**Kick-off: hydraulic manipulator on four outrigger legs**

We are a small firm building remote-handling machines to order. Dismantling contractors and training centres are asking for a stationary, radio-controlled hydraulic arm to carry their tools where nobody should stand. We expect 25 machines a year, each with its own tool.

**Work**
- Payload 100 kg, tool included, at full reach. The load's centre may lie 200 mm off the tool's roll axis.
- Reach at least 2.0 m from the slew axis to the tool plate, all the way round.
- The tool must shift at least 300 mm to either side without changing its heading, to get past columns and door jambs.
- Tool plate: 12 × M12 on a 203 mm circle. One pair of oil lines for the tool, with flat-face couplings to ISO 16028, size 6.

**Site**
- Feet within a 2.8 m circle. At half payload, the feet and turning body must fit a 2.0 m circle.
- It normally stands free, because most floors may not be drilled. Some customers will bolt it down.
- No more than 700 kg dry and without a tool, lifted from one crane hook.
- Wet floors, dust and falling debris.
- Supply: 400 V three-phase with neutral and earth, 16 A. Sockets may have either phase order.

**Safety**
- A stop from the radio or the machine halts all motion within 0.6 s, and one fault must not defeat it.
- The load stays up if the power or any one hose fails.

**Money**
- Works cost at most €45,000 a machine. At this volume we can't recover expensive tooling, and customers will ask for changes.

Processes and suppliers are open. I want the loads at both ends of every joint's travel, and a frank list of weak spots.

# The design

**What the brief turns into**

The hardest lift is at full stretch. The payload hangs 2.02 m ahead of the shoulder, which is 2.0 kN m. I estimate the arm's own weight at another 2.0 kN m, so the shoulder must lift 4.0 kN m. The second case is a free-standing machine tipping over the line between two feet. The third is the arm stalling sideways against the work.

**1. Keep the machine on its feet**

The foot pins stand 1,144 mm from the slew axis, so the tipping edge is 1,144/√2 = 809 mm out. A power unit on the floor would lighten the turret but would need oil swivels. Carried behind the arm, it puts about 130 kg some 0.54 m behind the axis. The loaded centre of mass is then an estimated 508 mm out; without that weight it would be about 735 mm. The power unit therefore rides on the turret, and only electricity crosses the slew joint, through a slip ring.

Each leg has two lock holes at the hub, and its inner tube has three. Swung down and shortened, the foot pins stand 740 mm out and the tipping edge is at 523 mm. The load chart allows half the payload there. At full payload only 523 − 508 = 15 mm is left, so leg switches and a pressure sensor on the second cylinder must let the controller stop the arm in time; at full reach the first one's piston rests on its gland. The pressure limits are still to be worked out, and so is the switches' way to the turret, as the supply takes all five poles of the slip ring. Legs are reset with the machine on the crane. A stand must carry the hub before a lock pin is drawn. The narrow stance lifts the hub by about 240 mm; how the stand reaches it there and keeps the machine from tipping is still to be worked out.

**2. Step sideways without turning the tool**

Slewing and then turning the wrist back would leave the arm slanting across the doorway. Instead, the second boom swings on upright pins and a parallel link keeps the head straight. With 560 mm between pins and about ±40° of swing, the shift is 560 × sin 39.9° = 359 mm each way.

**3. Reach and lift**

With the first boom at its forward limit, 45.6° above level, reach is 215 + 353 + 1,670 = 2,238 mm.

- **First boom:** its 70/36 cylinder lifts by pulling. At 18 MPa the ring area of 2,831 mm² gives 51 kN. The lever is shortest at full stretch, 94 mm, which still gives 4.8 kN m, and 10.6 at the other end. There, at 128°, the payload hangs at most 1.33 m ahead of the shoulder: 1.3 kN m, and about 0.9 for the arm, make 2.2. A 63/36 cylinder would give 3.6 kN m and fail. At 16 MPa the 70 mm bore would give 4.3 kN m, too close once friction is counted.
- **Second boom:** 63/36, pushing 56 kN on at least 88 mm gives 4.9 kN m with the elbow folded, against about 3.0, and 6.2 with it open, against about 2.7.
- **Third boom:** 50/28, pushing 35 kN on at least 59 mm gives 2.1 kN m, and 2.3 at the other end, against about 1.1 at both, as the boom can lie level at either.
- **Wrist:** a 50/28 cylinder works through a rocker and link. It gives the rocker at least 1.6 kN m, which the link turns into at least 1.1 kN m at the wrist, at the ends of its travel. Load and wrist need at most about 0.38 kN m at either end.
- **Leaning back over the hood:** the weights pull the other way, by about 2.6 kN m at the shoulder, 1.7 at the elbow and 0.9 at the third boom. The cylinders give 14, 4.2 and 1.6 against them.

**4. Slew and roll that hold themselves**

Both are bought enclosed worm drives with hydraulic motors, so neither has a separate brake. Stopping the slew at full reach takes at most about 910 kg m² × 0.12 rad/s ÷ 0.1 s = 1.1 kN m, and it is rated at 1.5. The roll needs 981 N × 0.2 m = 0.2 kN m and is rated at 0.3. Both loads are the same at each end of the travel. The roll drive's own ring is the tool plate.

**5. Links from plate, because of the price**

Castings would need patterns for every link. At 25 a year, and with customers' changes, I choose laser-cut S355 plate, welded and then bored. The booms are boxes of 8 mm plates and 6 mm strips. The second boom carries about 2.5 kN m of vertical bending, roughly 40 MPa. The arm's cheeks are 12 mm. Pads and doublers add thickness only where pins, lugs and hose clamps need it.

The first boom's toe anchors the second cylinder's 59 kN at the 19 MPa relief. A 6 mm doubler on each side brings its estimated peak to 340 MPa. That is only 4% under yield, so the toe must still be worked out with its welds and load cycles, and the doublers thickened if it fails. The 8 mm sides alone would see about 340 × 14/8 = 595 MPa, above yield.

**6. One kind of pivot**

Every boom pin is case-hardened 16MnCr5 in two flanged bronze bushes, with a welded flag that stops it turning and a grease nipple. The 40 mm shoulder pin has two bushes 30 mm long: 54 kN over 2,400 mm² is 22 MPa. The elbow's pin is the same; pins of 30 and 25 mm serve the cylinders and the joints beyond it. Seats are bored after welding, so weld distortion doesn't reach the pivots.

**7. Limit the sideways stall**

The offset cylinder pushes on 3,117 mm² but pulls on 2,099 mm². A 13 MPa port relief on the pushing side makes both about 40 kN. At full offset that is 10.3 kN at the tool, and the link sees 10.3 × 878/107.4 = 84 kN. Its 32 × 6 tube has 490 mm², so 171 MPa. At the other end of the travel the tool gets 9.7 kN. Standing free, the feet should slide at an estimated 3.8 kN, well before this.

**8. Oil, hoses and the stop**

A 5.5 cm³ pump gives 15 L/min. At 18 MPa that is 4.5 kW of oil power, so a 5.5 kW motor does, and its 11 A in running suit the socket. A phase relay picks the contactor that turns the pump forward.

Four cylinders carry holding valves, joined to their base ports by steel pipe. The offset cylinder has a burst valve in each port and a counterbalance valve at the bank. Seven hose pairs serve the arm and tool, and one pair the slew motor. Hoses slide in hoops on the first boom, with clamps at the later joints and loops beside the second boom. Steel guards cover the hoses along the first boom, on top of the second and on one side of the third; the other hoses and the loops at the joints stay exposed. Coiled guards must cover these. A 2 mm coil makes a 12 mm hose 16 mm thick, but in the loops beside the second boom the hoses lie 14 mm apart, so their spacing and the loops have to be worked out anew.

A two-channel safety relay tells the controller to ramp the valves shut in 0.4 s. At 0.5 s it cuts valves and contactors itself. If the controller fails to ramp, 0.1 s is left for the slew. With all the pump's oil it would turn at 0.47 rad/s, and 910 × 0.47 ÷ 0.1 = 4.3 kN m, against 1.5. The spool in its valve section therefore passes only 3.8 L/min, which holds it to 0.12 rad/s and makes that 1.1. Half a turn takes 26 s.

The first boom isn't held back like this. Lowered at full stretch by 7 L/min, it turns at 0.32 rad/s, and an estimated 650 kg m² × 0.32 ÷ 0.1 = 2.1 kN m. With the load's 4.0 that makes 6.1, or 23 MPa in its cylinder, against the holding valve's 21. Its spool must pass less oil when lowering; how much is still to be worked out, with the other booms sinking at the same time.

**How the pieces are made**

- Plates, lugs and doublers: laser-cut; the arm's pin holes are finished after welding, the legs' are left as cut.
- Collars, skirts, hood, tank walls and the outer booms' guards: laser-cut and folded. The first boom's guards stay flat.
- Leg tubes: sawn and drilled, the inner ones also slotted and rounded at the foot. The collar is two folded channels, so it can be laid round the tube.
- Pins, bushes, bosses, caps, rods, pistons and glands: turned.
- Barrels: ports welded on first, then counterbored, threaded and honed, so weld distortion is removed. The cap follows.
- Slew and roll seats: faced after welding, each round a pilot.
- Controller: a four-layer board.
- Bought: worm drives, motors, pump, valves, filters, cooler, sensors, switchgear, seals and hoses.

**Assembly and service**

1. Weld, bore and paint the links, then press in the bushes.
2. Build the cylinders from the rod's threaded end: gland, piston, nut, then into the barrel.
3. Bolt the slew drive to the hub, fit the slip ring, and pin on the legs.
4. Bolt on the deck.
5. Pin on the arm from the shoulder outward, each link with its cylinder.
6. Mount valves, tank, pump unit, cooler and control box.
7. Lay and clamp the hoses, fill and bleed, then fit guards and hood.

The hood comes off after eight screws, one plug and its earth lead.

**Check against the brief**

| Target | Verdict |
|---|---|
| 100 kg at full reach | Met by calculation, with the load's centre at the tool plate: 4.8 kN m against 4.0 at the shoulder, 1.1 against 0.38 at the wrist. A centre 200 mm ahead of the plate adds 0.2 at each |
| 200 mm off the roll axis | Met: 0.2 against 0.3 kN m |
| Reach 2.0 m, all round | Met: 2.24 m, slew ±180° |
| Side shift 300 mm | Met: 359 mm each way, with the second boom near level |
| Tool plate and oil lines | Met: 12 × M12 on 203 mm, and one pair of lines with ISO 16028 size 6 couplings |
| 2.8 m circle | Met: 2.47 m over the soles |
| 2.0 m at half payload | Fits: 1.79 m, set by the deck's corners. Stability to be tested: centre of mass estimated at 381 mm, edge 523 mm |
| Standing free | Missed for sideways pushes with the tool high, see below. To be tested: 508 mm against 809 mm |
| Bolted down | Missed for sideways stalls, see below |
| 700 kg, one hook | To be weighed: estimates run from 550 to 632 kg. A bar across the first boom takes the sling |
| Wet, dust and debris | Missed for debris until the exposed hoses are covered. To be tested: drained hub and turret, IP65 control box, steel guards |
| 400 V, 16 A, either phase order | Met in running: 11 A for the motor, 6.6 kW in all. It starts directly, at several times that current; whether the socket's protection holds is to be worked out, and a soft starter added if not |
| Stop in 0.6 s, one fault | Missed if the controller fails to ramp while the first boom is lowered at full stretch: 23 MPa against 21. The slew then needs 1.1 kN m to stand at 0.6 s, against 1.5. Command cut at 0.5 s through two channels; actual standstill to be tested |
| Load stays up | Not yet on the offset: its burst valves shut only at 16 and 7.5 L/min, so with the second boom steep a smaller leak lets the load sink. That cylinder needs a holding valve too. Elsewhere holding valves and worms provide it; to be tested hose by hose |
| €45,000 | Not costed; parts and hours must be added up before release. Plate links, shared pins and bought drives serve it |

**Weak spots**

- With the soles bolted down, the offset must not be stalled against the work. About 10 kN at the tool would bend the first boom, knuckle and hub. Lower reliefs on both offset ports must prevent this, and a free machine's tipping with the tool high; they have to be worked out, and must still let the payload be shifted. With the second boom steep, the load's own weight adds to the push, so the controller must lock the offset there.
- At a full-offset stall, one corner of the head's lugs is estimated at 440 MPa with its weld fillet ignored. That is above S355's yield, and the lower reliefs must bring it under.
- Pulling on a stuck load at relief brings the hub's edge to an estimated 330 MPa, against a yield of 355. This is too close for an estimate: a full stress calculation must show whether the hub needs thicker plate. The first boom's toe, at an estimated 340 MPa, is closer still.
- Filters and breaker can't be reached without taking off the hood.

**Open points**

The model that follows has none of these changes yet.

- Its release waits for the tipping limit, the hub stand, the offset's reliefs, lock and holding valve, the first boom's stop when lowering, the hose guards, the stresses in toe and hub, the motor's starting current and the costing.
- It also waits for the offset's loads at both ends with the second boom steep, which are still to be worked out.

design.py (build123d, millimetres) builds the pieces and their assembly, and ends with product, the parts list, where each made piece names the folder of its shop programs. Its other words: bodies: what moves as one, the first standing still; joins: how the copies of a body hold; joints: a tree, each at 0 in the pose drawn; loops: pins that close a linkage; couples: gears, screws, belts and cables; cables: drawn only; order: each copy with the way it comes from, and how far; show: about six seconds of the product at work; carries: the load of its use; yearly: how many are made in a year; spec: the ratings, loads, sizes and flows of such a product; drives: what moves each axis; tools: tool points with their payload; unit: two parts of one bought reducer or screw. Part 1 of 5:

FILE: design.py
"""Hydraulic manipulator on four outrigger legs: slew, three booms with a side offset, wrist tilt and tool roll."""

import math
from collections import defaultdict, namedtuple

from build123d import *


# A pivot is (x, y, pin diameter, direction of its keeper). An outline is a list of circles (x, y, r), see belt().
Pivot = namedtuple("Pivot", "x y d keeper", defaults=[0])

# ---------------------------------------------------------------- ratings and pose
WORKING_MPA, RELIEF_MPA, PAYLOAD = 18, 19, 100  # the payload is in kg, tool included
OFFSET_PUSH_MPA = 13  # a port relief holds the offset cylinder's push to what it pulls at the main relief, 40 kN
PUMP_FLOW, SECTION_FLOW, SLEW_FLOW = 15, 7, 3.8  # L/min: the roll's section passes all of it, the cylinders' less, and the slew's so little that it can stop in 0.1 s
LEG_TURN = -22
FIRST_PITCH, SECOND_PITCH, THIRD_PITCH, WRIST_PITCH = 84, 12, 10, -3.5
OFFSET_SWING = 38

# ---------------------------------------------------------------- stand
HUB_TOP, HUB_R, HUB_T, HUB_BORE = 620, 288, 15, 80
HUB_DRAIN = (140, 14)  # a slot across the bore drains it past the slip ring's flange
HUB_RING_R, HUB_RING_T, HUB_RING_BORE = 152, 15, 112
PILOT_H, PILOT_PLAY = 5, 0.1  # the seats of the slew drives are faced after welding, round a pilot
HUB_CHEEK_T, HUB_GAP, HUB_CHEEK_FROM = 10, 83, 155  # the cheeks are welded on a spacer, 1 mm wider than the leg
HUB_RIB, HUB_CHEEK_HOLLOW = (56, 25), (150, 445, -80)  # each cheek runs in under the ring: to this radius, so deep there, and round this hollow at its root
HUB_WEB_W, HUB_WEB_FROM, HUB_WEB_T = 110, 30, 8
LEG_SLOPE, FOOT_PIN = 29.5, (1144, 78)
LEG_PIVOT, LOCK_R, LOCK_ANGLES = (275, 455), 95, (-31, -62)
LEG_TUBE, LEG_INNER = (90, 70, 4), (80, 60, 4)  # height, width, wall
COLLAR_T, COLLAR_BEND_R, COLLAR_PLAY = 5, 6, 1  # two folded channels are laid round the tube, this much wider than it on each side
COLLAR_SEAM = 28  # above the collar's underside; it is welded and dressed flush
LEG_TOP_R, LEG_MOUTH, COLLAR_L = 297, 252, 120
LEG_HOLES, INNER_L = (110, 285, 460), 620  # from the foot pin
LEG_STOP_AT, LEG_STOP_D, LEG_SLOT_W = 350, 10, 12  # a screw under the collar runs in a slot of the inner leg
LOCK_LOBE, SWING_STOP = 33, (-26, 6)  # the gussets meet a bar across the cheeks as the second lock hole comes in line
GUSSET_T, FOOT_GAP, EAR_T = 6, 62, 10
SOLE, SOLE_CORNER, ANCHOR_D, ANCHOR_AT = (176, 130, 12), 24, 18, 68
LEG_HOLE, LEG_PIN_D, LEG_HEAD, CLIP_WIRE = 25.5, 24.7, (40, 6), 4
WASHER_24 = (25, 44, 4)

# ---------------------------------------------------------------- pivots, the same on every boom
SIDE_T, STRIP_T, CHEEK_T, LUG_T = 8, 6, 12, 10  # plate thicknesses
BOOM_GAP, FORK_GAP, LUG_GAP = 80, 112, 44
BOOM_W, FORK_W, LUG_W = BOOM_GAP + 2 * SIDE_T, FORK_GAP + 2 * CHEEK_T, LUG_GAP + 2 * LUG_T
SIDE_PLAY, PIN_PLAY, WELD_GAP, BUSH_FLANGE = 0.5, 0.06, 0.4, 3
BUSH_PRESS = 0.07  # a bush is this much over size outside, and inside too, as its bore closes when it is pressed in
BUSH = {25: (31, 38, 15), 30: (38, 46, 25), 40: (48, 58, 30)}  # pin: seat, flange, length
BUSH_GROOVE = (2.65, 0.8)  # width and depth of the grease grooves, one round the bore and one along it
BOSS_D = {25: 48, 30: 58, 40: 70}
PAD_D, PAD_L = {25: 46, 30: 54}, (FORK_GAP - BOOM_GAP) / 2
PIN_SPIGOT, PIN_TAIL, PIN_NOSE = 20, 8, 3
KEEPER_R, KEEPER_ARM, KEEPER_T = (22, 12), 34, 4  # a flag, welded to the pin and screwed to the fork
GREASE_TAP, GREASE_THREAD, GREASE_DRILL, GREASE_CROSS = 10, 10, 9, 4  # M10x1 nipple

# ---------------------------------------------------------------- worm slew drives (nine and seven inch) and their motors
Drive = namedtuple("Drive", "r height bore race wheel ring_bore centres worm_z bearing_at motor_end encoder_end shaft ratio back_pcd back_holes ring_pcd ring_holes")
SLEW = Drive(157, 97, 120, 108, 146, 190, 174, 51, 60, 150, 110, 25, 61, 190, [45 * k for k in range(8)], 270, [11.25 + 22.5 * k for k in range(16)])
ROLL = Drive(128, 81, 90, 76, 112, 145, 133, 38, 42, 90, 88, 16, 73, 120, [45, 75, 105, 135, 225, 255, 285, 315], 203, [30 * k for k in range(12)])
WORM_TURN, WORM_TUBE_D, WORM_BEARING, END_PCD, END_PILOT = 22.5, 80, (25, 52, 16), 70, 44
SAE_A_PILOT, SAE_A_HOLES = 82.55, 106.4  # SAE A two-bolt flange of the slew motor
SLEW_MOTOR, SLEW_PORTS, ROLL_MOTOR, ROLL_PORT_Z, ROLL_PORT_GAP = (88, 175), (105, 141), (58, 118), 104, 26
ADAPTER_D, ADAPTER_L, ADAPTER_FLANGE, ENCODER = 60, 46, 6, (58, 36, 36)  # encoder: diameter, length, pilot
ADAPTER_WINDOW, WINDOW_AT, WINDOW_ANGLES = 14, 23, (90, 210, 330)  # a key reaches the coupling through them
STUB_D, STUB_FLAT, STUB_IN, ENCODER_PILOT_L = 10, 4, 10, 10  # the worm's stub and the encoder's shaft, each with a flat
BELLOWS_D, BELLOWS_SPAN = 25, (2, 32)  # the coupling between them, along the adapter

# ---------------------------------------------------------------- turret
DECK_RING_T, DECK_RING_R, DECK_RING_BORE, DECK_T = 20, 125, 104, 10
SLEW_FOOT = HUB_TOP + HUB_RING_T
SLEW_TOP = SLEW_FOOT + SLEW.height
DECK_UNDER = SLEW_TOP + DECK_RING_T
DECK_TOP = DECK_UNDER + DECK_T
DECK_FRONT, DECK_REAR, DECK_HALF, DECK_CORNER, DECK_NOSE = -290, 850, 285, -150, 167
DECK_NOTCH, NOTCH_FLARE, ENCODER_LEAD = (-178, FORK_GAP / 2), (-252, 100), (235, 235)  # the flare clears the second cylinder's elbow
SLIP_RING, SLIP_FLANGE, SLIP_PCD, SLIP_CAP = (78, 70), (116, 6), 100, 34  # diameter and height of its stator and of its flange
ROTOR_D, ROTOR_H, ROTOR_LEAD = 60, 20, (-12, 0)
ROTOR_PINS, ROTOR_PIN_D, ROTOR_PIN_IN = [(0, -24), (0, 24)], 8, 5  # blind holes drive the pins, so the deck is tight over the slip ring
CABLE_SLOT, SUPPLY_LANE, CLEATS, SUPPLY_INLET, SUPPLY_HOLE = 20, -84, (310, 400), 494, 50  # the supply runs under the deck, and comes up inside the hood
SKIRT_H, SKIRT_BEND_R, SKIRT_END, SKIRT_TAPER, SKIRT_INSET = 55, 8, 520, 70, 6
SKIRT_RUN, SKIRT_ANGLES = (148, 178, 74), (40, 50)
SHOULDER = (215, 880)  # forward of the slew axis, above the floor
TURRET_FOOT = DECK_TOP - SHOULDER[1]
TURRET_PIVOT, TURRET_RAM = Pivot(0, 0, 40, 215), Pivot(-195, -78, 30, 140)
TURRET_OUTLINE = [(-365, TURRET_FOOT, 0), (32, TURRET_FOOT, 0), (0, 0, 54), (-225, 25, 30), (-315, -5, 30)]
TURRET_RIB_AT, TURRET_RIB, RIB_TIP = 15, (68, 84), 8  # a rib outside each cheek: width and height
TURRET_WEBS, TURRET_WEB_H, SCUPPER = (-100, -340), 70, 16  # the webs' lower corners are cut off, so that water runs out

# ---------------------------------------------------------------- booms; x along the boom, y up (rearward on the first)
FIRST_L, SECOND_L, THIRD_L = 505, 560, 550
FIRST_HALF, SECOND_HALF, THIRD_HALF, LEDGE = 51, 41, 42, 6
FIRST_TOE, FIRST_HEEL = Pivot(-130, -155, 30, 50), Pivot(520, 120, 30, 270)
TOE_R, TOE_HOLLOW, HEEL_R, HEEL_HOLLOW = 33, (64, -FIRST_HALF - 150, -150), 36, (350, FIRST_HALF + 100, -100)
LIFT_AT, LIFT_D, LIFT_R = (586, 92), 25, 26  # a bar across the heel takes the crane's sling
FIRST_OUTLINE = [(*FIRST_TOE[:2], TOE_R), TOE_HOLLOW, (FIRST_L, 0, FIRST_HALF), (*LIFT_AT, LIFT_R), (*FIRST_HEEL[:2], HEEL_R), HEEL_HOLLOW, (0, 0, FIRST_HALF)]
DOUBLER_T, DOUBLER_INSET, DOUBLER_TAIL, DOUBLER_HOLE = 6, 4, (160, -27, 20), 82  # a plate on each side of the toe, welded round its edge and to the boss
TOE_W = BOOM_W + 2 * DOUBLER_T
FIRST_STRIP = (0, FIRST_L)  # the box is closed from pin to pin, so that the bosses keep its ends square
KNUCKLE_PIVOT, KNUCKLE_RAM, KNUCKLE_YAW = Pivot(0, 0, 40, 0), Pivot(145, -72, 30, 200), (232, -10)
YAW_PIVOT, YAW_NOSE, YAW_TAIL, YAW_WEB_T = Pivot(0, 0, 30, 120), 42, 52, 8
KNUCKLE_RIB_L, HEAD_RIB_L = 105, 30  # two ribs between the cheeks back the link's lugs
YAW_HALF = FORK_W / 2 + LEDGE
KNUCKLE_OUTLINE = [(KNUCKLE_YAW[0], KNUCKLE_YAW[1] - YAW_HALF, 0), (KNUCKLE_YAW[0], KNUCKLE_YAW[1] + YAW_HALF, 0), (0, 0, 52), (*KNUCKLE_RAM[:2], 38), (185, -98, 20)]
SIDE_REACH, LINK_LEVEL = 140, 20  # offset cylinder and parallel link stand out from the boom; the link lies above its middle
LUG_R, KNUCKLE_LUG_BASE, HEAD_LUG_BASE, CAP_HOLLOW = 30, (-165, 0), (-100, 0), (12, 47, -10)  # the hollow clears the offset cylinder's cap
SECOND_RAM, SECOND_STRIP = Pivot(464, -120, 25, 90), (32, 528)
SECOND_LUG_BASE, LUG_DOUBLER = (-110, 30), (-126, 40, 84)  # these lugs stand on a doubler across the edges of both plates
SECOND_LUG_HOLLOW = (-68, 14, -38)  # clears the sensor's clamps when the offset cylinder is closed
LINK_TUBE = (32, 6)
LINK_BEVEL = 5  # the tube is welded to its eyes through the whole wall
HEAD_YAW, HEAD_PIVOT, HEAD_RAM = (-135, -35), Pivot(0, 0, 30, 200), Pivot(-49, -101, 25, 115)
HEAD_OUTLINE = [(HEAD_YAW[0], HEAD_YAW[1] + YAW_HALF, 0), (HEAD_YAW[0], HEAD_YAW[1] - YAW_HALF, 0), (*HEAD_RAM[:2], 32), (0, 0, 42)]
HEAD_DOUBLER = [(HEAD_YAW[0], 31), (HEAD_YAW[0], -100), (-85, -100), (-29, -58), (-29, 31)]  # under the link's lugs and a hose clamp
THIRD_CHIN, THIRD_CREST, ROCKER_AT = Pivot(473, -103, 25, 100), Pivot(25, 115, 25, 265), (432, 37)
THIRD_OUTLINE = [(0, 0, THIRD_HALF), (385, -THIRD_HALF - 30, -30), (*THIRD_CHIN[:2], 30), (THIRD_L, 0, 38), (*ROCKER_AT, 34), (360, THIRD_HALF + 40, -40),
                 (95, THIRD_HALF + 30, -30), (*THIRD_CREST[:2], 30)]
THIRD_TOP_STRIP, THIRD_BOTTOM_STRIP = (36, 396), (36, 516)
ROCKER_PIVOT, ROCKER_RAM, ROCKER_TIP = Pivot(0, 0, 25, 75), Pivot(2, 96, 25, 285), Pivot(61, 156, 25, 230)
ROCKER_TIE, ROCKER_TIE_D = (43, 84), 18
ROCKER_OUTLINE = [(0, 0, 28), (44, 90, 26), (*ROCKER_TIP[:2], 28), (*ROCKER_RAM[:2], 30)]
WRIST_PIVOT, WRIST_LINK, WRIST_FACE, ROLL_AXIS = Pivot(0, 0, 25, 30), Pivot(23, 147, 25, 330), 100, 77
WRIST_OUTLINE = [(0, 0, 40), (WRIST_FACE, -30, 0), (WRIST_FACE, 170, 0), (*WRIST_LINK[:2], 28), (-18, 85, -40)]
WRIST_PLATE, WRIST_PILOT_H, LINK_END_R, LINK_HALF = (156, 226, 30), 3, 31, 17

# ---------------------------------------------------------------- cylinders
Bore = namedtuple("Bore", "bore tube rod thread pocket sensor seal neck bevel")  # the cap's neck and the rod's bevel are welded to the eyes
STRONG, BIG, SMALL = Bore(70, 82, 36, 24, 52, 62, 4, 56, 14), Bore(63, 75, 36, 20, 44, 62, 4, 40, 10), Bore(50, 62, 28, 16, 36, 54, 3, 36, 9)  # the first cylinder lifts by pulling
Ram = namedtuple("Ram", "size stroke closed port_turn sensor_turn clamp pin")
FIRST_RAM, SECOND_LIFT, OFFSET_RAM = Ram(STRONG, 245, 468, 10, -42, 60, 30), Ram(BIG, 250, 512, -100, 140, 44, 30), Ram(BIG, 180, 374, 205, 105, 34, 25)
THIRD_RAM, WRIST_RAM = Ram(SMALL, 185, 385, 105, 200, 38, 25), Ram(SMALL, 140, 339, 80, -25, 36, 25)
EYE_D, EYE_FLAT, CAP_FROM, TUBE_FROM, CAP_TOP = {25: 58, 30: 64}, 24, 34, 46, 50
SEAM_ROOT, SEAM_HALF = 1, 3  # barrel and cap meet in a 60 degree V through the wall, with the cap's spigot as backing
PISTON_L, PISTON_RELIEF, GLAND_IN, GLAND_FLANGE, GLAND_THREAD, FINE_PITCH = 42, 17, 47, 8, 15, 1.5
COUNTERBORE, LEAD_IN, ROD_PORT = 2, 3, 10  # the rod port opens into a counterbore, so the piston seal passes it untouched
PISTON_PLAY, GLAND_PLAY, ROD_PLAY = 0.3, 0.12, 0.2
BASE_PORT, PORT_D, PORT_H, PORT_SPIGOT = 62, 22, 12, (17, 3)
G14, G14_PITCH, G12, G12_PITCH, STUD_L = 13.16, 1.337, 20.96, 1.814, 9  # G1/4 and G1/2 ports
CLAMP_T, CLAMP_WALL, CLAMP_PLAY, SENSOR_D, SENSOR_NOSE, SENSOR_ROD = 10, 8, 0.3, 20, 12, 6
STRAP_AT, STRAP_W = 105, 12
SENSOR_HEAD = (46, 32, 44)  # the box at the nose of the offset cylinder's sensor: height, width and length
HOSE_D, FERRULE_D, FERRULE_L, ELBOW_STEM, BEND_STEM, BEND_L = 12, 17, 45, 20, 30, 70
BURST_VALVE_H = 18
PIPE_D, PIPE_NUT, PIPE_ELBOW_L, PIPE_STUB = 8, (17, 15), 32, 78  # 8 x 1.5 steel pipe in cutting-ring unions, ISO 8434-1 series L

# ---------------------------------------------------------------- guards
GUARD_T, POST_D, POST_L = 4, 18, 100
FIRST_GUARD = [(-3, -184), (218, -184), (286, -100), (628, -100), (628, 15), (597, 63), (530, 126), (225, 126), (-3, -105)]
FIRST_POSTS = [(415, 5), (345, 6), (197, -13), (198, 31)]
ROOF_SPAN, ROOF_FLANGE_SPAN, ROOF_HALF, ROOF_FLANGE, ROOF_ANGLE = (-90, 545), (-35, 500), 68, 64, 46  # the raised third guard swings past the front end
ROOF_POSTS = [(x, y) for x in (110, 360) for y in (-25, 25)]
SHIELD_OUT, SHIELD_SPAN, SHIELD_UP, SHIELD_DOWN = 122, (-95, 522), (64, 84, 35), (46, 86, 22)  # half height, flange, angle
SHIELD_NOTCH = (340, 372, 48)
SHIELD_FRONT_SCREWS, SHIELD_REAR_SCREWS = [(403, 26), (403, -11)], [(81, 7), (45, 7)]
COUPLER_AT, COUPLER_OUT, COUPLER_LEVELS, COUPLER_L = 280, 66, (-15, 15), 56  # where the tool hoses are parked
BRACKET_W, BRACKET_BEND_R, FRONT_BRACKET_AT, REAR_BRACKET_AT = 60, 10, 345, 165

# ---------------------------------------------------------------- what holds the hoses and the sensor lead on the arm
GUIDE_AT, GUIDE_W, GUIDE_R, GUIDE_WIRE, GUIDE_START = (290, -42), 90, 20, 6, 20  # a hoop for the hoses behind each guard of the first boom
TWIN, TWIN_PITCH, TWIN_COVER_T = (30, 36, 27), 20, 3  # twin clamp DIN 3015-3 size 1D: length, width and height
CLAMP_PAD, CLAMP_SCREW = (30, 40, CHEEK_T), 6
KNUCKLE_CLAMP, HEAD_CLAMP = (210, -55), (-113, -80)  # on the far cheeks, in line with the link's pins
CROWN_CLAMP, CROWN_TURN = (-94, 27), 35  # on the knuckle's upper rib, turned toward the upright pin
SECOND_CLAMPS, ROLL_CLAMPS, TOOL_CLAMPS, EDGE_LANE = (140, 390), (200, 310), (160, 310), 48  # on the third boom they lie along its edges, clear of the brackets
LOOP_AT, LOOP_OUT, LOOP_LEVELS, LOOP_R = (190, 370), 136, (5, 44), 12  # two loops keep the hoses beside the second boom, under the link
LEAD_CLIP, LEAD_CLIP_T, LEAD_CLIP_WALL = (15, 12), 2, 2.5  # a P-clip: from its screw to the lead, and its width
TIE_AT, TIE_W = 200, 5  # on the wrist cylinder's sensor, from the base pin

# ---------------------------------------------------------------- hood and power unit, in the product's frame
HOOD_FROM, HOOD_TO, HOOD_HALF, HOOD_TOP, HOOD_CHAMFER, HOOD_T = 262, 828, 270, 1250, 70, 2
HOOD_FOOT = DECK_TOP + 1
HOOD_SCREWS, HOOD_SCREW_Z, RAIL_H = [293 + 171 * k for k in range(4)], 783, 36
PANEL_X, PANEL_W, PANEL_SPAN, PANEL_LIP, PANEL_T = 531, 186, (822, 1162), 16, 3
PANEL_SCREWS = [(PANEL_X + dx, z) for dx in (-82, 82) for z in (838, 1147)]
RECEIVER, RECEIVER_Z, RECEIVER_SCREWS, RECEIVER_PLUG, COAX_SOCKET = (110, 190, 40), 1045, (-55, 55), 82, 14
LAMP_AT, LAMP_D, LAMP_RISE, LAMP_TILT = (340, 160), 104, 64, -25
LAMP_RIBS, LAMP_SCREWS, LAMP_LEDS = 24, 6, 6
MAST_X, MAST_H, MAST_W, MAST_FOOT, MAST_TOP, AERIAL_L = 580, 150, (96, 62), 40, 36, 132
BEACON_X, BEACON_D, BEACON_H, BEACON_STUD, BEACON_FLUTES = 745, 88, (38, 60), 20, 12
SOCKET_AT, SOCKET, SOCKET_EARS, PLUG_H = (340, 80), (64, 30, 26), (-40, 40), 40  # one plug, within reach of the mouth, parts all the hood's leads
WALL_T, WALL_X = 4, 824  # the rear wall and all that follows, but for the valve bank
VALVE_AT, VALVE_DEPTH, VALVE_W, VALVE_PITCH, VALVE_COUNT, VALVE_PORT = (455, -165, 772), 110, 100, 50, 8, 20
VALVE_SCREWS = [(y, z) for y in (-30, 30) for z in (75, 375)]
STAND_SPAN, STAND_FLANGE, STAND_H = (-242, -100), 125, 410
FILTER_AT, FILTER_SCREWS, FILTER_OUTLET = (540, 1010), (-18, 18), (19, 46, 47)
TANK_X, TANK_Y, TANK_H, TANK_T, TANK_FLOOR_T, TANK_LID_T = (290, 555), (-50, 250), 323, 3, 6, 8
TANK_LIP, RIM_W, GASKET_T, GASKET_SEAT = 5, 22, 2, 1.6  # the top is screwed to a rim, and comes off for cleaning
BAFFLE_Y, BAFFLE_GAP, BAFFLE_H = 100, 50, 290  # returning oil goes forward and round it before it reaches the strainer
TANK_SCREWS = [(x, y) for x in (TANK_X[0] - 16, TANK_X[1] + 16) for y in (-30, 130)]
RETURN_AT, FILLER_AT, LEVEL_AT, FLANGE_EARS = (425, 190), (350, 10), (340, 190), (-42, 42)
SUCTION_AT, SUCTION_TURN, SUCTION_D, SUCTION_END = (485, 10), 56, 28, (36, 60)  # the stem and the length of both its hose ends
DRAIN_AT, DRAIN_HOLE = (480, 200), 50  # in the floor, over a hole in the deck
MOTOR_X, MOTOR_FACE, MOTOR_L, MOTOR_D, MOTOR_H, MOUNT = 702, 77, 320, 216, 112, (40, 20)  # IEC 112 B34; its fan has 25 mm to breathe
MOTOR_Z = DECK_TOP + MOUNT[1] + MOTOR_H
MOTOR_FEET = [(dx, -dy) for dx in (-95, 95) for dy in (70, 210)]
BELL_L, B14_PCD, PUMP, PUMP_SCREWS, PUMP_PORT = 95, 130, (70, 86, 92), [(dx, dy) for dx in (-26, 26) for dy in (-36, 36)], 48
MOTOR_SHAFT, PUMP_SHAFT = (28, 40), (12, 31)  # the motor is ordered with a short shaft end, as the hood leaves no room for a longer bell
COUPLING_D, JAW_HUB_L, JAW_GAP, JAW_L, PUMP_HUB_D = 55, 30, 18, 16, 40  # jaw coupling size 24, 30 + 18 + 30 long: 35 N m against the motor's 18
BOX_AT, BOX, BOX_WALL = (WALL_X - 100, -105, 1022), (200, 300, 155), 3
BOX_SCREWS = [(dy, dz) for dy in (-120, 120) for dz in (40, 110)]
BOARD, BOARD_AT, BOARD_HOLES, BOARD_RISE = (100, 160, 1.6), (-25, 95), [(dx, dy) for dx in (-45, 45) for dy in (-75, 0, 75)], 8  # upright on the box's rear wall, at (y, z)
COOLER_AT, COOLER, COOLER_SCREWS = (155, 1072), (196, 196, 70), [(dy, dz) for dy in (-88, 88) for dz in (-88, 88)]
COOLER_WINDOW, COOLER_FAN = (184, 184, 24), 160  # the wall is open over the whole core, but for the corners with the screws
STOP_AT, RESET_AT, TILT_AT, CLEAT_SCREWS = (-120, 1205), (-40, 1205), (-70, -185), (-17, 17)
DECK_EARTHS = {"box": (612, -215, 180), "hood": (200, 262, 0)}  # x, y and the way each lug points
HOOD_EARTH, HUB_EARTH, LUG_L, LUG_FOOT = (284, 860), -104, 20, 2


# ---------------------------------------------------------------- materials and finishes
S355, S235, DC01, C45, CASE_STEEL = "structural steel S355", "mild steel S235", "steel DC01", "steel C45", "case-hardening steel 16MnCr5"
BRONZE, IRON, ALUMINIUM, NBR = "phosphor bronze", "cast iron", "aluminium 6061-T6", "rubber NBR"
CREAM, BROWN, BLACK, DARK, GREY = "#d8d2b2 paint", "#2b1c17 paint", "#151515 paint", "#2a2d30 paint", "#8e9194 paint"
ZINC, YELLOW_ZINC, RUBBER, GREEN_YELLOW = "zinc steel", "#8c8558 zinc steel", "black rubber", "#9ab52a plastic"

# ================================================================ shapes that many pieces share
def polar(r, angle, centre=(0, 0)):
    return centre[0] + r * math.cos(math.radians(angle)), centre[1] + r * math.sin(math.radians(angle))


def outward(first, second):
    """The angle at which a belt's run from one circle (x, y, r) to the next faces out."""
    (x0, y0, r0), (x1, y1, r1) = first, second
    return math.degrees(math.atan2(y1 - y0, x1 - x0) - math.acos((r0 - r1) / math.hypot(x1 - x0, y1 - y0)))


def belt(circles):
    """The face inside a belt drawn anticlockwise round circles (x, y, r); r = 0 is a sharp corner, r < 0 a hollow."""
    runs = [[Vector(polar(r, outward(*pair), (x, y))) for x, y, r in pair] for pair in zip(circles, circles[1:] + circles[:1])]
    edges = []
    for (a, b), (c, _) in zip(runs, runs[1:] + runs[:1]):
        edges.append(Edge.make_line(a, b))
        if (c - b).length > 1e-6:
            edges.append(Edge.make_tangent_arc(b, b - a, c))
    return Face(Wire(edges))


def polygon(points, radius=0):
    face = Face(Wire.make_polygon(points))
    face = face if face.normal_at().Z > 0 else Face(Wire.make_polygon(points[::-1]))
    return face.fillet_2d(radius, face.vertices()) if radius else face


def oblong(x0, x1, y0, y1, radius=0):
    return polygon([(x0, y0), (x1, y0), (x1, y1), (x0, y1)], radius)


def octagon(length, width, corner, radius):
    x, y = length / 2, width / 2
    half = [(x - corner, -y), (x, corner - y), (x, y - corner), (x - corner, y)]
    return polygon(half + [(-a, -b) for a, b in half], radius)


def disc(d):
    return Face(Wire.make_circle(d / 2))


def pierced(outline, holes):
    """An outline less round holes (x, y, d)."""
    with BuildSketch() as flat:
        add(outline)
        for x, y, d in holes:
            with Locations((x, y)):
                Circle(d / 2, mode=Mode.SUBTRACT)
    return flat.face()


def plate(outline, thickness, holes=()):
    with BuildPart() as piece:
        extrude(pierced(outline, holes), thickness, dir=(0, 0, 1))
    return piece.part


def half_section(profile):
    return Face(Wire.make_polygon([(r, 0, z) for r, z in profile]))


def turned(profile):
    """A profile of points (r, z), revolved about z."""
    with BuildPart() as piece:
        revolve(half_section(profile), Axis.Z)
    return piece.part


def sleeve(bore, outside, z0, z1, edge=0):
    """Profile of a ring, or of a rod if bore is 0, with its edges chamfered."""
    r, R = bore / 2, outside / 2
    if not edge:
        return [(r, z0), (R, z0), (R, z1), (r, z1)]
    rim = [(R - edge, z0), (R, z0 + edge), (R, z1 - edge), (R - edge, z1)]
    return [(r + edge, z0), *rim, (r + edge, z1), (r, z1 - edge), (r, z0 + edge)] if bore else [(0, z0), *rim, (0, z1)]


def drive_seat(outline, thickness, bore, bolts, drive_bore, pilot_h=PILOT_H):
    """A plate that a slew drive is bolted to, with the pilot that enters the drive's bore."""
    r, top = (drive_bore - PILOT_PLAY) / 2, thickness + pilot_h
    with BuildPart() as seat:
        extrude(pierced(outline, [(0, 0, bore), *bolts]), thickness, dir=(0, 0, 1))
        revolve(half_section([(bore / 2, thickness), (r, thickness), (r, top - 1), (r - 1, top), (bore / 2, top)]), Axis.Z)
    return seat.part


def rod(d, start, way, length):
    return Solid.make_cylinder(d / 2, length, Plane(start, z_dir=way))


def block(x0, x1, y0, y1, z0, z1):
    return Solid.make_box(x1 - x0, y1 - y0, z1 - z0, Plane((x0, y0, z0)))


def hexagon(flats, start, way, length):
    corners = [polar(flats / math.sqrt(3), 60 * k) for k in range(6)]
    return Solid.extrude(Plane(start, z_dir=way) * polygon(corners), Vector(way).normalized() * length)


def drill_point(d):
    return d / 2 / math.tan(math.radians(59))


def box_section(height, width, wall):
    """Hollow section across x, its height along y."""
    with BuildSketch(Plane.YZ) as section:
        RectangleRounded(height, width, 2 * wall)
        RectangleRounded(height - 2 * wall, width - 2 * wall, wall, mode=Mode.SUBTRACT)
    return section.sketch


# A bent sheet: its flat, thickness, inside radius, and bends (x of the middle, angle). The panel at x = 0 stays flat.
Sheet = namedtuple("Sheet", "flat t r bends")


def k_factor(t, r):
    return 0.38 if r <= t else 0.43


def allowance(angle, t, r):
    return math.radians(abs(angle)) * (r + k_factor(t, r) * t)


def bend_lines(lengths, angles, t, r):
    """The bends of panels with these outside lengths, from x = 0 on, and where the flat ends."""
    x, bends = 0, []
    for length, angle in zip(lengths, angles):
        setback, zone = (r + t) * math.tan(math.radians(abs(angle)) / 2), allowance(angle, t, r)
        bends.append((x + length - setback + zone / 2, angle))
        x += length - 2 * setback + zone
    return bends, x + lengths[-1]


def folded(sheet):
    flat, t, r, bends = sheet
    far = 2000

    def panel(x0, x1):
        return Solid.extrude(flat.intersect(oblong(min(x0, x1), max(x0, x1), -far, far)).faces()[0], (0, 0, t))

    zones = [(x - allowance(angle, t, r) / 2, x + allowance(angle, t, r) / 2, angle) for x, angle in bends]
    base = panel(max([b for _, b, _ in zones if b < 0], default=-far), min([a for a, _, _ in zones if a > 0], default=far))
    panels = [base]
    for side in (1, -1):
        ahead = sorted((*sorted((a * side, b * side)), angle) for a, b, angle in zones if a * side > 0)
        place, last = Location(), base
        for k, (start, end, angle) in enumerate(ahead):
            hinge = Axis((start * side, 0, t + r if angle > 0 else -r), (0, -side * math.copysign(1, angle), 0))
            panels.append(Solid.revolve(last.faces().sort_by(Axis.X)[-(side > 0)], abs(angle), hinge).moved(place))
            place = place * Pos(hinge.position) * Rot(0, -side * angle, 0) * Pos(-hinge.position) * Pos((start - end) * side, 0, 0)
            last = panel(end * side, (ahead[k + 1][0] if k + 1 < len(ahead) else far) * side)
            panels.append(last.moved(place))
    with BuildPart() as piece:
        add(panels)
    return piece.part


def keeper_at(pivot):
    return polar(KEEPER_ARM, pivot.keeper, pivot)


def pin_holes(*pivots):
    """Each pin's hole, and the M8 hole of its keeper."""
    return [hole for p in pivots for hole in ((p.x, p.y, p.d), (*keeper_at(p), 8))]


def boss_hole(x, y, d):
    return x, y, BOSS_D[d] + WELD_GAP


def bolt_circle(pcd, angles, d, turn=0):
    return [(*polar(pcd / 2, a + turn), d) for a in angles]


# ================================================================ stand; in a leg's plane x runs outward and y up
HUB_UNDER = HUB_TOP - HUB_T
LOCKS = [polar(LOCK_R, a, LEG_PIVOT) for a in LOCK_ANGLES]
HUB_CHEEK_HEEL = (*LOCKS[1], LOCK_LOBE)
HUB_CHEEK_OUTLINE = [(HUB_RIB[0], HUB_UNDER, 0), (HUB_RIB[0], HUB_UNDER - HUB_RIB[1], 0), HUB_CHEEK_HOLLOW, HUB_CHEEK_HEEL, (*LOCKS[0], 36), (HUB_R - 6, HUB_UNDER, 0)]
HUB_BOLTS, SLIP_SCREWS = bolt_circle(SLEW.ring_pcd, SLEW.ring_holes, 13.5), bolt_circle(SLIP_PCD, (45, 135, 225, 315), 6)
LEG_TUBE_L = (FOOT_PIN[0] - LEG_TOP_R) / math.cos(math.radians(LEG_SLOPE))


def on_leg(back, up):
    """A point of the leg's plane, from the foot pin back along the tube and up from its middle."""
    return polar(up, 90 - LEG_SLOPE, polar(back, 180 - LEG_SLOPE, FOOT_PIN))


def make_hub_plate():
    with BuildPart() as top:
        with BuildSketch():
            add(pierced(disc(2 * HUB_R), [(0, 0, HUB_BORE), (HUB_EARTH, 0, 6), *SLIP_SCREWS, *HUB_BOLTS]))
            SlotOverall(*HUB_DRAIN, rotation=90, mode=Mode.SUBTRACT)
        extrude(amount=HUB_T)
    return top.part


def make_hub_ring():
    return drive_seat(disc(2 * HUB_RING_R), HUB_RING_T, HUB_RING_BORE, HUB_BOLTS, SLEW.ring_bore)


def from_leg_pivot(circles):
    return [(x - LEG_PIVOT[0], y - LEG_PIVOT[1], r) for x, y, r in circles]


def make_hub_cheek():
    return plate(belt(from_leg_pivot(HUB_CHEEK_OUTLINE)), HUB_CHEEK_T, from_leg_pivot([(*p, LEG_HOLE) for p in (LEG_PIVOT, *LOCKS)]))


def make_hub_web():
    return plate(oblong(0, HUB_WEB_W, -HUB_GAP / 2, HUB_GAP / 2), HUB_WEB_T)


def make_swing_stop():
    return plate(oblong(*SWING_STOP, -HUB_GRIP / 2, HUB_GRIP / 2), HUB_WEB_T)


def make_leg_gusset():
    edge = LEG_TUBE[0] / 2 - 12
    outline = [(*LEG_PIVOT, 30), (*LOCKS[0], LOCK_LOBE), (432, 352, -40), (*on_leg(498, edge - 20), 20), (*on_leg(LEG_TUBE_L + 5, edge - 6), 6)]
    return plate(belt(from_leg_pivot(outline)), GUSSET_T, from_leg_pivot([(*LEG_PIVOT, LEG_HOLE), (*LOCKS[0], LEG_HOLE)]))


def stop_hole():
    return rod(LEG_STOP_D, (-LEG_STOP_AT, 0, 0), (0, -1, 0), LEG_TUBE[0])


def make_leg_tube():
    """x from the foot pin; the upper end is mitred upright."""
    with BuildPart() as tube:
        extrude(Pos(-LEG_MOUTH) * box_section(*LEG_TUBE), LEG_TUBE_L, dir=(-1, 0, 0))
        split(bisect_by=Plane((-LEG_TUBE_L, 0, 0), z_dir=(*polar(1, LEG_SLOPE), 0)))
        with Locations((-LEG_HOLES[1], 0)):
            Cylinder(LEG_HOLE / 2, 2 * LEG_TUBE[1], mode=Mode.SUBTRACT)
        add(stop_hole(), mode=Mode.SUBTRACT)
    return tube.part


COLLAR_H, COLLAR_GRIP = LEG_TUBE[0] + 2 * COLLAR_T, LEG_TUBE[1] + 2 * (COLLAR_PLAY + COLLAR_T)


def collar_half(depth, back_holes=(), side_holes=()):
    """x across the leg, y along it from the tube's mouth; the sides fold down, and their holes are placed from the edge."""
    (bend,), end = bend_lines((COLLAR_GRIP / 2, depth), (-90,), COLLAR_T, COLLAR_BEND_R)
    holes = [*back_holes, *[(side * (end - x), y, d) for x, y, d in side_holes for side in (-1, 1)]]
    return Sheet(pierced(oblong(-end, end, -COLLAR_L, 0), holes), COLLAR_T, COLLAR_BEND_R, [bend, (-bend[0], bend[1])])


def leg_collar():
    return collar_half(COLLAR_H - COLLAR_SEAM, side_holes=[(COLLAR_H / 2 - COLLAR_SEAM, LEG_MOUTH - LEG_HOLES[1], LEG_HOLE)])


def collar_channel():
    return collar_half(COLLAR_SEAM, back_holes=[(0, LEG_MOUTH - LEG_STOP_AT, LEG_STOP_D)])


def make_leg_collar():
    return folded(leg_collar())


def make_collar_channel():
    return folded(collar_channel())


INNER_NOSE, LEG_TRAVEL = LEG_INNER[0] / 2 + 4, LEG_HOLES[2] - LEG_HOLES[0]


def make_inner_leg():
    with BuildPart() as tube:
        extrude(Pos(-INNER_L) * box_section(*LEG_INNER), INNER_L + INNER_NOSE, dir=(1, 0, 0))
        with BuildSketch():
            Circle(INNER_NOSE)
            Rectangle(INNER_L, 2 * INNER_NOSE, align=(Align.MAX, Align.CENTER))
            with Locations(*[(-back, 0) for back in (0, *LEG_HOLES)]):
                Circle(LEG_HOLE / 2, mode=Mode.SUBTRACT)
        extrude(amount=LEG_INNER[1], both=True, mode=Mode.INTERSECT)
        with BuildSketch(Plane.XZ), Locations((-LEG_STOP_AT, 0)):
            SlotCenterToCenter(LEG_TRAVEL, LEG_SLOT_W)
        extrude(amount=LEG_INNER[0], mode=Mode.SUBTRACT)
    return tube.part


def make_sole():
    return plate(octagon(*SOLE[:2], SOLE_CORNER, 6), SOLE[2], [(ANCHOR_AT, 0, ANCHOR_D)])


def make_foot_ear():
    foot = SOLE[2] - FOOT_PIN[1]
    return plate(belt([(-66, foot, 0), (66, foot, 0), (0, 0, 38)]), EAR_T, [(0, 0, LEG_HOLE)])


HUB_GRIP, FOOT_GRIP = HUB_GAP + 2 * HUB_CHEEK_T, FOOT_GAP + 2 * EAR_T


def clip_hole(grip):
    return grip + WASHER_24[2] + 0.3 + CLIP_WIRE / 2


def leg_pin_profile(grip):
    """Clevis pin: the head below z = 0, then the grip, the washer and the clip."""
    r, head, tip = LEG_PIN_D / 2, LEG_HEAD[0] / 2, clip_hole(grip) + 9
    return [(0, -LEG_HEAD[1]), (head - 1, -LEG_HEAD[1]), (head, 1 - LEG_HEAD[1]), (head, 0), (r, 0), (r, tip - 2), (r - 2, tip), (0, tip)]


def leg_pin(grip):
    with BuildPart() as pin:
        revolve(half_section(leg_pin_profile(grip)), Axis.Z)
        add(rod(CLIP_WIRE + 0.5, (0, -LEG_PIN_D, clip_hole(grip)), (0, 1, 0), 2 * LEG_PIN_D), mode=Mode.SUBTRACT)
    return pin.part


def make_leg_pivot_pin():
    return leg_pin(HUB_GRIP)


def make_foot_pin():
    return leg_pin(FOOT_GRIP)


# ================================================================ pivots
def between_flanges(gap):
    return gap - 2 * (SIDE_PLAY + BUSH_FLANGE)


def bush_profile(d):
    """The flange lies above z = 0."""
    seat, flange, length = BUSH[d]
    r, R = (d + BUSH_PRESS) / 2, (seat + BUSH_PRESS) / 2
    return [(r + 0.5, -length), (R - 0.5, -length), (R, 1.5 - length), (R, 0), (flange / 2, 0), (flange / 2, BUSH_FLANGE), (r + 0.8, BUSH_FLANGE), (r, BUSH_FLANGE - 0.8), (r, 0.5 - length)]


def ring_groove(d):
    """Where the grease groove round a bush begins."""
    return -(BUSH[d][2] + BUSH_GROOVE[0]) / 2


def bush(d):
    """The groove along it lies toward +x."""
    (width, depth), r = BUSH_GROOVE, d / 2
    with BuildPart() as piece:
        revolve(half_section(bush_profile(d)), Axis.Z)
        revolve(half_section(sleeve(0, d + 2 * depth, ring_groove(d), ring_groove(d) + width)), Axis.Z, mode=Mode.SUBTRACT)
        add(block(0, r + depth + 0.2, -width / 2, width / 2, -BUSH[d][2], BUSH_FLANGE), mode=Mode.SUBTRACT)
    return piece.part


def make_bush_25():
    return bush(25)


def make_bush_30():
    return bush(30)


def make_bush_40():
    return bush(40)


def boss_profile(d):
    half = between_flanges(FORK_GAP) / 2
    return sleeve(BUSH[d][0], BOSS_D[d], -half, half, 1)


def make_boss_25():
    return turned(boss_profile(25))


def make_boss_30():
    return turned(boss_profile(30))


def make_boss_40():
    return turned(boss_profile(40))


def pad_profile(d):
    return sleeve(d, PAD_D[d], 0, PAD_L, 0.8)


def make_pad():
    return turned(pad_profile(25))


def make_pad_30():
    return turned(pad_profile(30))


def grease_depth(width):
    """From the pin's nose to the room between its two bushes."""
    return min(width / 2 + PIN_NOSE, 62)


def pin_profile(d, width):
    """The fork lies from z = 0 to its width. The grease way is drilled from the nose and tapped for the nipple."""
    r, spigot, nose, way = (d - PIN_PLAY) / 2, PIN_SPIGOT / 2, width + PIN_NOSE, GREASE_DRILL / 2
    floor = nose - grease_depth(width) - 4
    return [(0, -PIN_TAIL), (spigot - 1, -PIN_TAIL), (spigot, 1 - PIN_TAIL), (spigot, 0), (r, 0), (r, nose - 2.5), (r - 1.2, nose),
            (GREASE_TAP / 2, nose), (GREASE_TAP / 2, nose - GREASE_THREAD), (way, nose - GREASE_THREAD), (way, floor), (0, floor - drill_point(GREASE_DRILL))]


def pin(d, width):
    """The cross hole lies along the keeper; on the first cylinder's pins that is the neutral axis."""
    with BuildPart() as piece:
        revolve(half_section(pin_profile(d, width)), Axis.Z)
        add(rod(GREASE_CROSS, (0, 0, width + PIN_NOSE - grease_depth(width)), (1, 0, 0), d), mode=Mode.SUBTRACT)
    return piece.part


def make_pin_40():
    return pin(40, FORK_W)


def make_pin_30():
    return pin(30, FORK_W)


def make_toe_pin_30():
    return pin(30, TOE_W)


def make_middle_pin_30():
    return pin(30, BOOM_W)


def make_long_pin_25():
    return pin(25, FORK_W)


def make_middle_pin_25():
    return pin(25, BOOM_W)


def make_short_pin_25():
    return pin(25, LUG_W)


def make_keeper():
    return plate(belt([(0, 0, KEEPER_R[0]), (KEEPER_ARM, 0, KEEPER_R[1])]), KEEPER_T, [(0, 0, PIN_SPIGOT + WELD_GAP), (KEEPER_ARM, 0, 9)])


# ================================================================ turret
SLEW_MOTOR_PORTS = [polar(SLEW.motor_end + s, WORM_TURN - 90, polar(SLEW.centres, WORM_TURN)) for s in SLEW_PORTS]
MOUNTS = [(MOTOR_X + dx, MOTOR_FACE + dy) for dx, dy in MOTOR_FEET]
TILT_SCREWS = [(TILT_AT[0] + dx, TILT_AT[1]) for dx in (-44, 44)]
CLEAT_HOLES, ENCODER_HOLE = [(x, SUPPLY_LANE + dy) for x in CLEATS for dy in CLEAT_SCREWS], 20
ROTOR_HOLE, ROTOR_HOLE_DEPTH = ROTOR_PIN_D + 0.5, ROTOR_PIN_IN + 1
DECK_BOLTS = bolt_circle(SLEW.back_pcd, SLEW.back_holes, 13.5, WORM_TURN)


def make_deck():
    side = [DECK_NOTCH, (NOTCH_FLARE[0], DECK_NOTCH[1]), (NOTCH_FLARE[0] - 8, NOTCH_FLARE[1] - 10), (DECK_FRONT, NOTCH_FLARE[1]), (DECK_FRONT, DECK_NOSE), (DECK_CORNER, DECK_HALF),
            (DECK_REAR, DECK_HALF)]
    holes = [(SUPPLY_INLET, SUPPLY_LANE, SUPPLY_HOLE), (*ENCODER_LEAD, ENCODER_HOLE), (*DRAIN_AT, DRAIN_HOLE), *DECK_BOLTS, *[(*p, 25) for p in SLEW_MOTOR_PORTS],
             *[(*p, 11) for p in MOUNTS], *[(*p, 10) for p in TANK_SCREWS], *[(*p[:2], 6) for p in (*TILT_SCREWS, *CLEAT_HOLES, *DECK_EARTHS.values())]]
    blind = turned([(0, 0), (ROTOR_HOLE / 2, 0), (ROTOR_HOLE / 2, ROTOR_HOLE_DEPTH), (0, ROTOR_HOLE_DEPTH + drill_point(ROTOR_HOLE))])
    with BuildPart() as floor:
        extrude(pierced(polygon(side + [(x, -y) for x, y in side[::-1]], 6), holes), DECK_T, dir=(0, 0, 1))
        with Locations(*ROTOR_PINS):
            add(blind, mode=Mode.SUBTRACT)
    return floor.part


def make_deck_ring():
    with BuildPart() as ring:
        add(drive_seat(disc(2 * DECK_RING_R), DECK_RING_T, DECK_RING_BORE, DECK_BOLTS, SLEW.bore))
        add(block(0, DECK_RING_R, -CABLE_SLOT / 2, CABLE_SLOT / 2, 0, DECK_RING_T + PILOT_H), mode=Mode.SUBTRACT)
    return ring.part


def skirt(hand):
    """x forward from the slew axis, y = 0 under the deck."""
    bends, end = bend_lines(SKIRT_RUN, [hand * a for a in SKIRT_ANGLES], STRIP_T, SKIRT_BEND_R)
    flat = polygon([(-SKIRT_END, 0), (-SKIRT_END, -14), (SKIRT_TAPER - SKIRT_END, -SKIRT_H), (end, -SKIRT_H), (end, 0)])
    return Sheet(flat, STRIP_T, SKIRT_BEND_R, bends)


def make_left_skirt():
    return folded(skirt(1))


def make_right_skirt():
    return folded(skirt(-1))


def make_turret_cheek():
    return plate(belt(TURRET_OUTLINE), CHEEK_T, pin_holes(TURRET_PIVOT, TURRET_RAM))


def make_turret_rib():
    """x outward from the cheek, y above the deck."""
    w, h = TURRET_RIB
    return plate(polygon([(0, RIB_TIP), (RIB_TIP, 0), (w, 0), (w, RIB_TIP), (RIB_TIP, h), (0, h)]), SIDE_T)


def make_turret_web():
    side = [(FORK_GAP / 2 - SCUPPER, 0), (FORK_GAP / 2, SCUPPER), (FORK_GAP / 2, TURRET_WEB_H)]
    return plate(polygon(side + [(-x, y) for x, y in side[::-1]]), SIDE_T)


def make_hood_rail():
    return plate(oblong(HOOD_FROM + 6, WALL_X, 0, RAIL_H), SIDE_T, [(x, HOOD_SCREW_Z - DECK_TOP, 8) for x in HOOD_SCREWS])


def make_rear_wall():
    """x is the product's y, y the height above the deck; a window lets the cooler's air out, and slots the motor's."""
    half, top = HOOD_HALF - HOOD_T - 1, HOOD_TOP - HOOD_T - 1 - DECK_TOP
    outline = polygon([(-half, 0), (half, 0), (half, top - HOOD_CHAMFER), (half - HOOD_CHAMFER, top), (HOOD_CHAMFER - half, top), (-half, top - HOOD_CHAMFER)])
    holes = [*[(y, z - DECK_TOP, 22.5) for y, z in (STOP_AT, RESET_AT)], *[(BOX_AT[1] + dy, BOX_AT[2] + dz - DECK_TOP, 6.6) for dy, dz in BOX_SCREWS],
             *[(COOLER_AT[0] + dy, COOLER_AT[1] + dz - DECK_TOP, 6.6) for dy, dz in COOLER_SCREWS]]
    with BuildPart() as wall:
        with BuildSketch():
            add(pierced(outline, holes))
            with Locations((COOLER_AT[0], COOLER_AT[1] - DECK_TOP)):
                add(octagon(*COOLER_WINDOW, 4), mode=Mode.SUBTRACT)
            with Locations((BOX_AT[1], MOTOR_Z - DECK_TOP)), GridLocations(0, 18, 1, 9):
                SlotOverall(150, 8, mode=Mode.SUBTRACT)
        extrude(amount=WALL_T)
    return wall.part

def valve_stand():
    """x from the valve bank's middle toward the far side, y above the deck, z rearward; the flange carries the pressure filter."""
    ((x, angle),), end = bend_lines((VALVE_AT[1] - STAND_SPAN[0], STAND_FLANGE), (90,), STRIP_T, SKIRT_BEND_R)
    holes = [(y, VALVE_AT[2] + z - DECK_TOP, 9) for y, z in VALVE_SCREWS]
    holes += [(VALVE_AT[0] + STAND_FLANGE - FILTER_AT[0] - dx - end, FILTER_AT[1] - DECK_TOP, 9) for dx in FILTER_SCREWS]
    return Sheet(pierced(oblong(-end, STAND_SPAN[1] - VALVE_AT[1], 0, STAND_H), holes), STRIP_T, SKIRT_BEND_R, [(-x, angle)])


def make_valve_stand():
    return folded(valve_stand())


# ================================================================ booms
def strip(span):
    return plate(oblong(*span, -BOOM_GAP / 2, BOOM_GAP / 2), STRIP_T)


def make_first_boom_side():
    return plate(belt(FIRST_OUTLINE), SIDE_T, [boss_hole(0, 0, 40), boss_hole(FIRST_L, 0, 40), (*LIFT_AT, LIFT_D + WELD_GAP), *pin_holes(FIRST_TOE, FIRST_HEEL)])


def make_toe_doubler():
    inset = [(x, y, r - DOUBLER_INSET) for x, y, r in ((0, 0, FIRST_HALF), (*FIRST_TOE[:2], TOE_R), TOE_HOLLOW)]
    return plate(belt([*inset, DOUBLER_TAIL]), DOUBLER_T, [(0, 0, DOUBLER_HOLE), FIRST_TOE[:3], (*keeper_at(FIRST_TOE), 9)])


LIFT_L = BOOM_W + 2 * DOUBLER_T


def make_lifting_bar():
    return turned(sleeve(0, LIFT_D, -LIFT_L / 2, LIFT_L / 2))


def make_first_boom_strip():
    return strip(FIRST_STRIP)


def make_knuckle_cheek():
    return plate(belt(KNUCKLE_OUTLINE), CHEEK_T, pin_holes(KNUCKLE_PIVOT, KNUCKLE_RAM))


def make_yaw_plate():
    half = FORK_GAP / 2
    return plate(belt([(-YAW_TAIL, -half, 0), (0, -half, 0), (0, 0, YAW_NOSE), (0, half, 0), (-YAW_TAIL, half, 0)]), CHEEK_T, pin_holes(YAW_PIVOT))


def make_yaw_web():
    return plate(oblong(-FORK_GAP / 2, FORK_GAP / 2, -FORK_GAP / 2, FORK_GAP / 2), YAW_WEB_T)


def yaw_rib(length):
    return plate(oblong(-YAW_TAIL - length, -YAW_TAIL, -FORK_GAP / 2, FORK_GAP / 2), LUG_T)


def make_knuckle_rib():
    return yaw_rib(KNUCKLE_RIB_L)


def make_head_rib():
    return yaw_rib(HEAD_RIB_L)


def make_head_doubler():
    return plate(polygon(HEAD_DOUBLER, 3), CHEEK_T, [(*HEAD_CLAMP, CLAMP_SCREW)])


def lug(base, height, keeper, behind=(), ahead=()):
    """The pin at the origin, the welded edge at y = height; behind and ahead of the pin the edge may be hollow."""
    return plate(belt([(base[1], height, 0), (base[0], height, 0), *behind, (0, 0, LUG_R), *ahead]), LUG_T, pin_holes(Pivot(0, 0, 25, keeper)))


SIDE_LUG_H, KNUCKLE_LUG_KEEPER, HEAD_LUG_KEEPER = SIDE_REACH - FORK_W / 2, 140, 118


def make_knuckle_lug():
    return lug(KNUCKLE_LUG_BASE, SIDE_LUG_H, KNUCKLE_LUG_KEEPER, ahead=[CAP_HOLLOW])


def make_head_lug():
    return lug(HEAD_LUG_BASE, SIDE_LUG_H - CHEEK_T, HEAD_LUG_KEEPER)


def make_second_boom_lug():
    height = -SECOND_RAM.y - SECOND_HALF - CHEEK_T
    return lug(SECOND_LUG_BASE, height, SECOND_RAM.keeper, behind=[(SECOND_LUG_BASE[0], height - RIB_TIP, 0), SECOND_LUG_HOLLOW])


def make_lug_doubler():
    rear, front, width = LUG_DOUBLER
    return plate(oblong(rear, front, -width / 2, width / 2, 6), CHEEK_T)


def make_second_boom_plate():
    return plate(belt([(0, 0, SECOND_HALF), (SECOND_L, 0, SECOND_HALF)]), SIDE_T, [boss_hole(0, 0, 30), boss_hole(SECOND_L, 0, 30), *[(*p, 8) for p in ROOF_POSTS]])


def make_second_boom_strip():
    return strip(SECOND_STRIP)


def link_tube_profile():
    r, R, z0, z1 = LINK_TUBE[0] / 2 - LINK_TUBE[1], LINK_TUBE[0] / 2, EYE_FLAT, SECOND_L - EYE_FLAT
    return [(r, z0), (R - LINK_BEVEL, z0), (R, z0 + LINK_BEVEL), (R, z1 - LINK_BEVEL), (R - LINK_BEVEL, z1), (r, z1)]


def make_link_tube():
    return turned(link_tube_profile())


def make_head_cheek():
    return plate(belt(HEAD_OUTLINE), CHEEK_T, pin_holes(HEAD_PIVOT, HEAD_RAM))


def make_third_boom_side():
    return plate(belt(THIRD_OUTLINE), SIDE_T, [boss_hole(0, 0, 30), boss_hole(THIRD_L, 0, 25), boss_hole(*ROCKER_AT, 25), *pin_holes(THIRD_CHIN, THIRD_CREST)])


def make_third_boom_top():
    return strip(THIRD_TOP_STRIP)


def make_third_boom_bottom():
    return strip(THIRD_BOTTOM_STRIP)


def make_rocker_plate():
    return plate(belt(ROCKER_OUTLINE), CHEEK_T, pin_holes(ROCKER_PIVOT, ROCKER_RAM, ROCKER_TIP))


def make_rocker_tie():
    return turned(sleeve(0, ROCKER_TIE_D, -FORK_GAP / 2, FORK_GAP / 2))


WRIST_TILT = WRIST_PITCH - THIRD_PITCH
LINK_FROM = (ROCKER_AT[0] + ROCKER_TIP.x, ROCKER_AT[1] + ROCKER_TIP.y)
LINK_TO = polar(WRIST_LINK.y, WRIST_TILT + 90, polar(WRIST_LINK.x, WRIST_TILT, (THIRD_L, 0)))
WRIST_LINK_L = math.dist(LINK_FROM, LINK_TO)


def make_wrist_link_side():
    waist = 12
    inset = math.sqrt((LINK_END_R + waist) ** 2 - (LINK_HALF + waist) ** 2) + 2
    hollows = [(x, side * (LINK_HALF + waist), -waist) for side, xs in ((-1, (inset, WRIST_LINK_L - inset)), (1, (WRIST_LINK_L - inset, inset))) for x in xs]
    outline = [(0, 0, LINK_END_R), *hollows[:2], (WRIST_LINK_L, 0, LINK_END_R), *hollows[2:]]
    return plate(belt(outline), SIDE_T, [boss_hole(0, 0, 25), boss_hole(WRIST_LINK_L, 0, 25)])


def make_wrist_link_web():
    return strip((BOSS_D[25] / 2 + 4, WRIST_LINK_L - BOSS_D[25] / 2 - 4))


def make_wrist_cheek():
    return plate(belt(WRIST_OUTLINE), CHEEK_T, pin_holes(WRIST_PIVOT, WRIST_LINK))


WRIST_BOLTS = bolt_circle(ROLL.back_pcd, ROLL.back_holes, 13.5)


def make_wrist_plate():
    w, h, corner = WRIST_PLATE
    return drive_seat(oblong(-w / 2, w / 2, -h / 2, h / 2, corner), CHEEK_T, ROLL.bore - 10, WRIST_BOLTS, ROLL.bore, WRIST_PILOT_H)


ADAPTER_PROFILE = [(ENCODER[2] / 2, -3), (END_PILOT / 2 - 0.55, -3), (END_PILOT / 2 - 0.05, -2.5), (END_PILOT / 2 - 0.05, 0), (WORM_TUBE_D / 2, 0), (WORM_TUBE_D / 2, ADAPTER_FLANGE),
                   (ADAPTER_D / 2, ADAPTER_FLANGE), (ADAPTER_D / 2, ADAPTER_L - 1), (ADAPTER_D / 2 - 1, ADAPTER_L), (ENCODER[2] / 2 + 0.8, ADAPTER_L), (ENCODER[2] / 2, ADAPTER_L - 0.8)]
END_HOLES, ADAPTER_SET = (30, 150, 270), ADAPTER_L - 6


def make_encoder_adapter():
    with BuildPart() as adapter:
        revolve(half_section(ADAPTER_PROFILE), Axis.Z)
        with PolarLocations(END_PCD / 2, len(END_HOLES), END_HOLES[0]):
            Cylinder(5.5 / 2, 2 * ADAPTER_FLANGE, mode=Mode.SUBTRACT)
        add(rod(6, (0, 0, ADAPTER_SET), (1, 0, 0), ADAPTER_D), mode=Mode.SUBTRACT)
        add([rod(ADAPTER_WINDOW, (0, 0, WINDOW_AT), polar(1, a), ADAPTER_D) for a in WINDOW_ANGLES], mode=Mode.SUBTRACT)
    return adapter.part
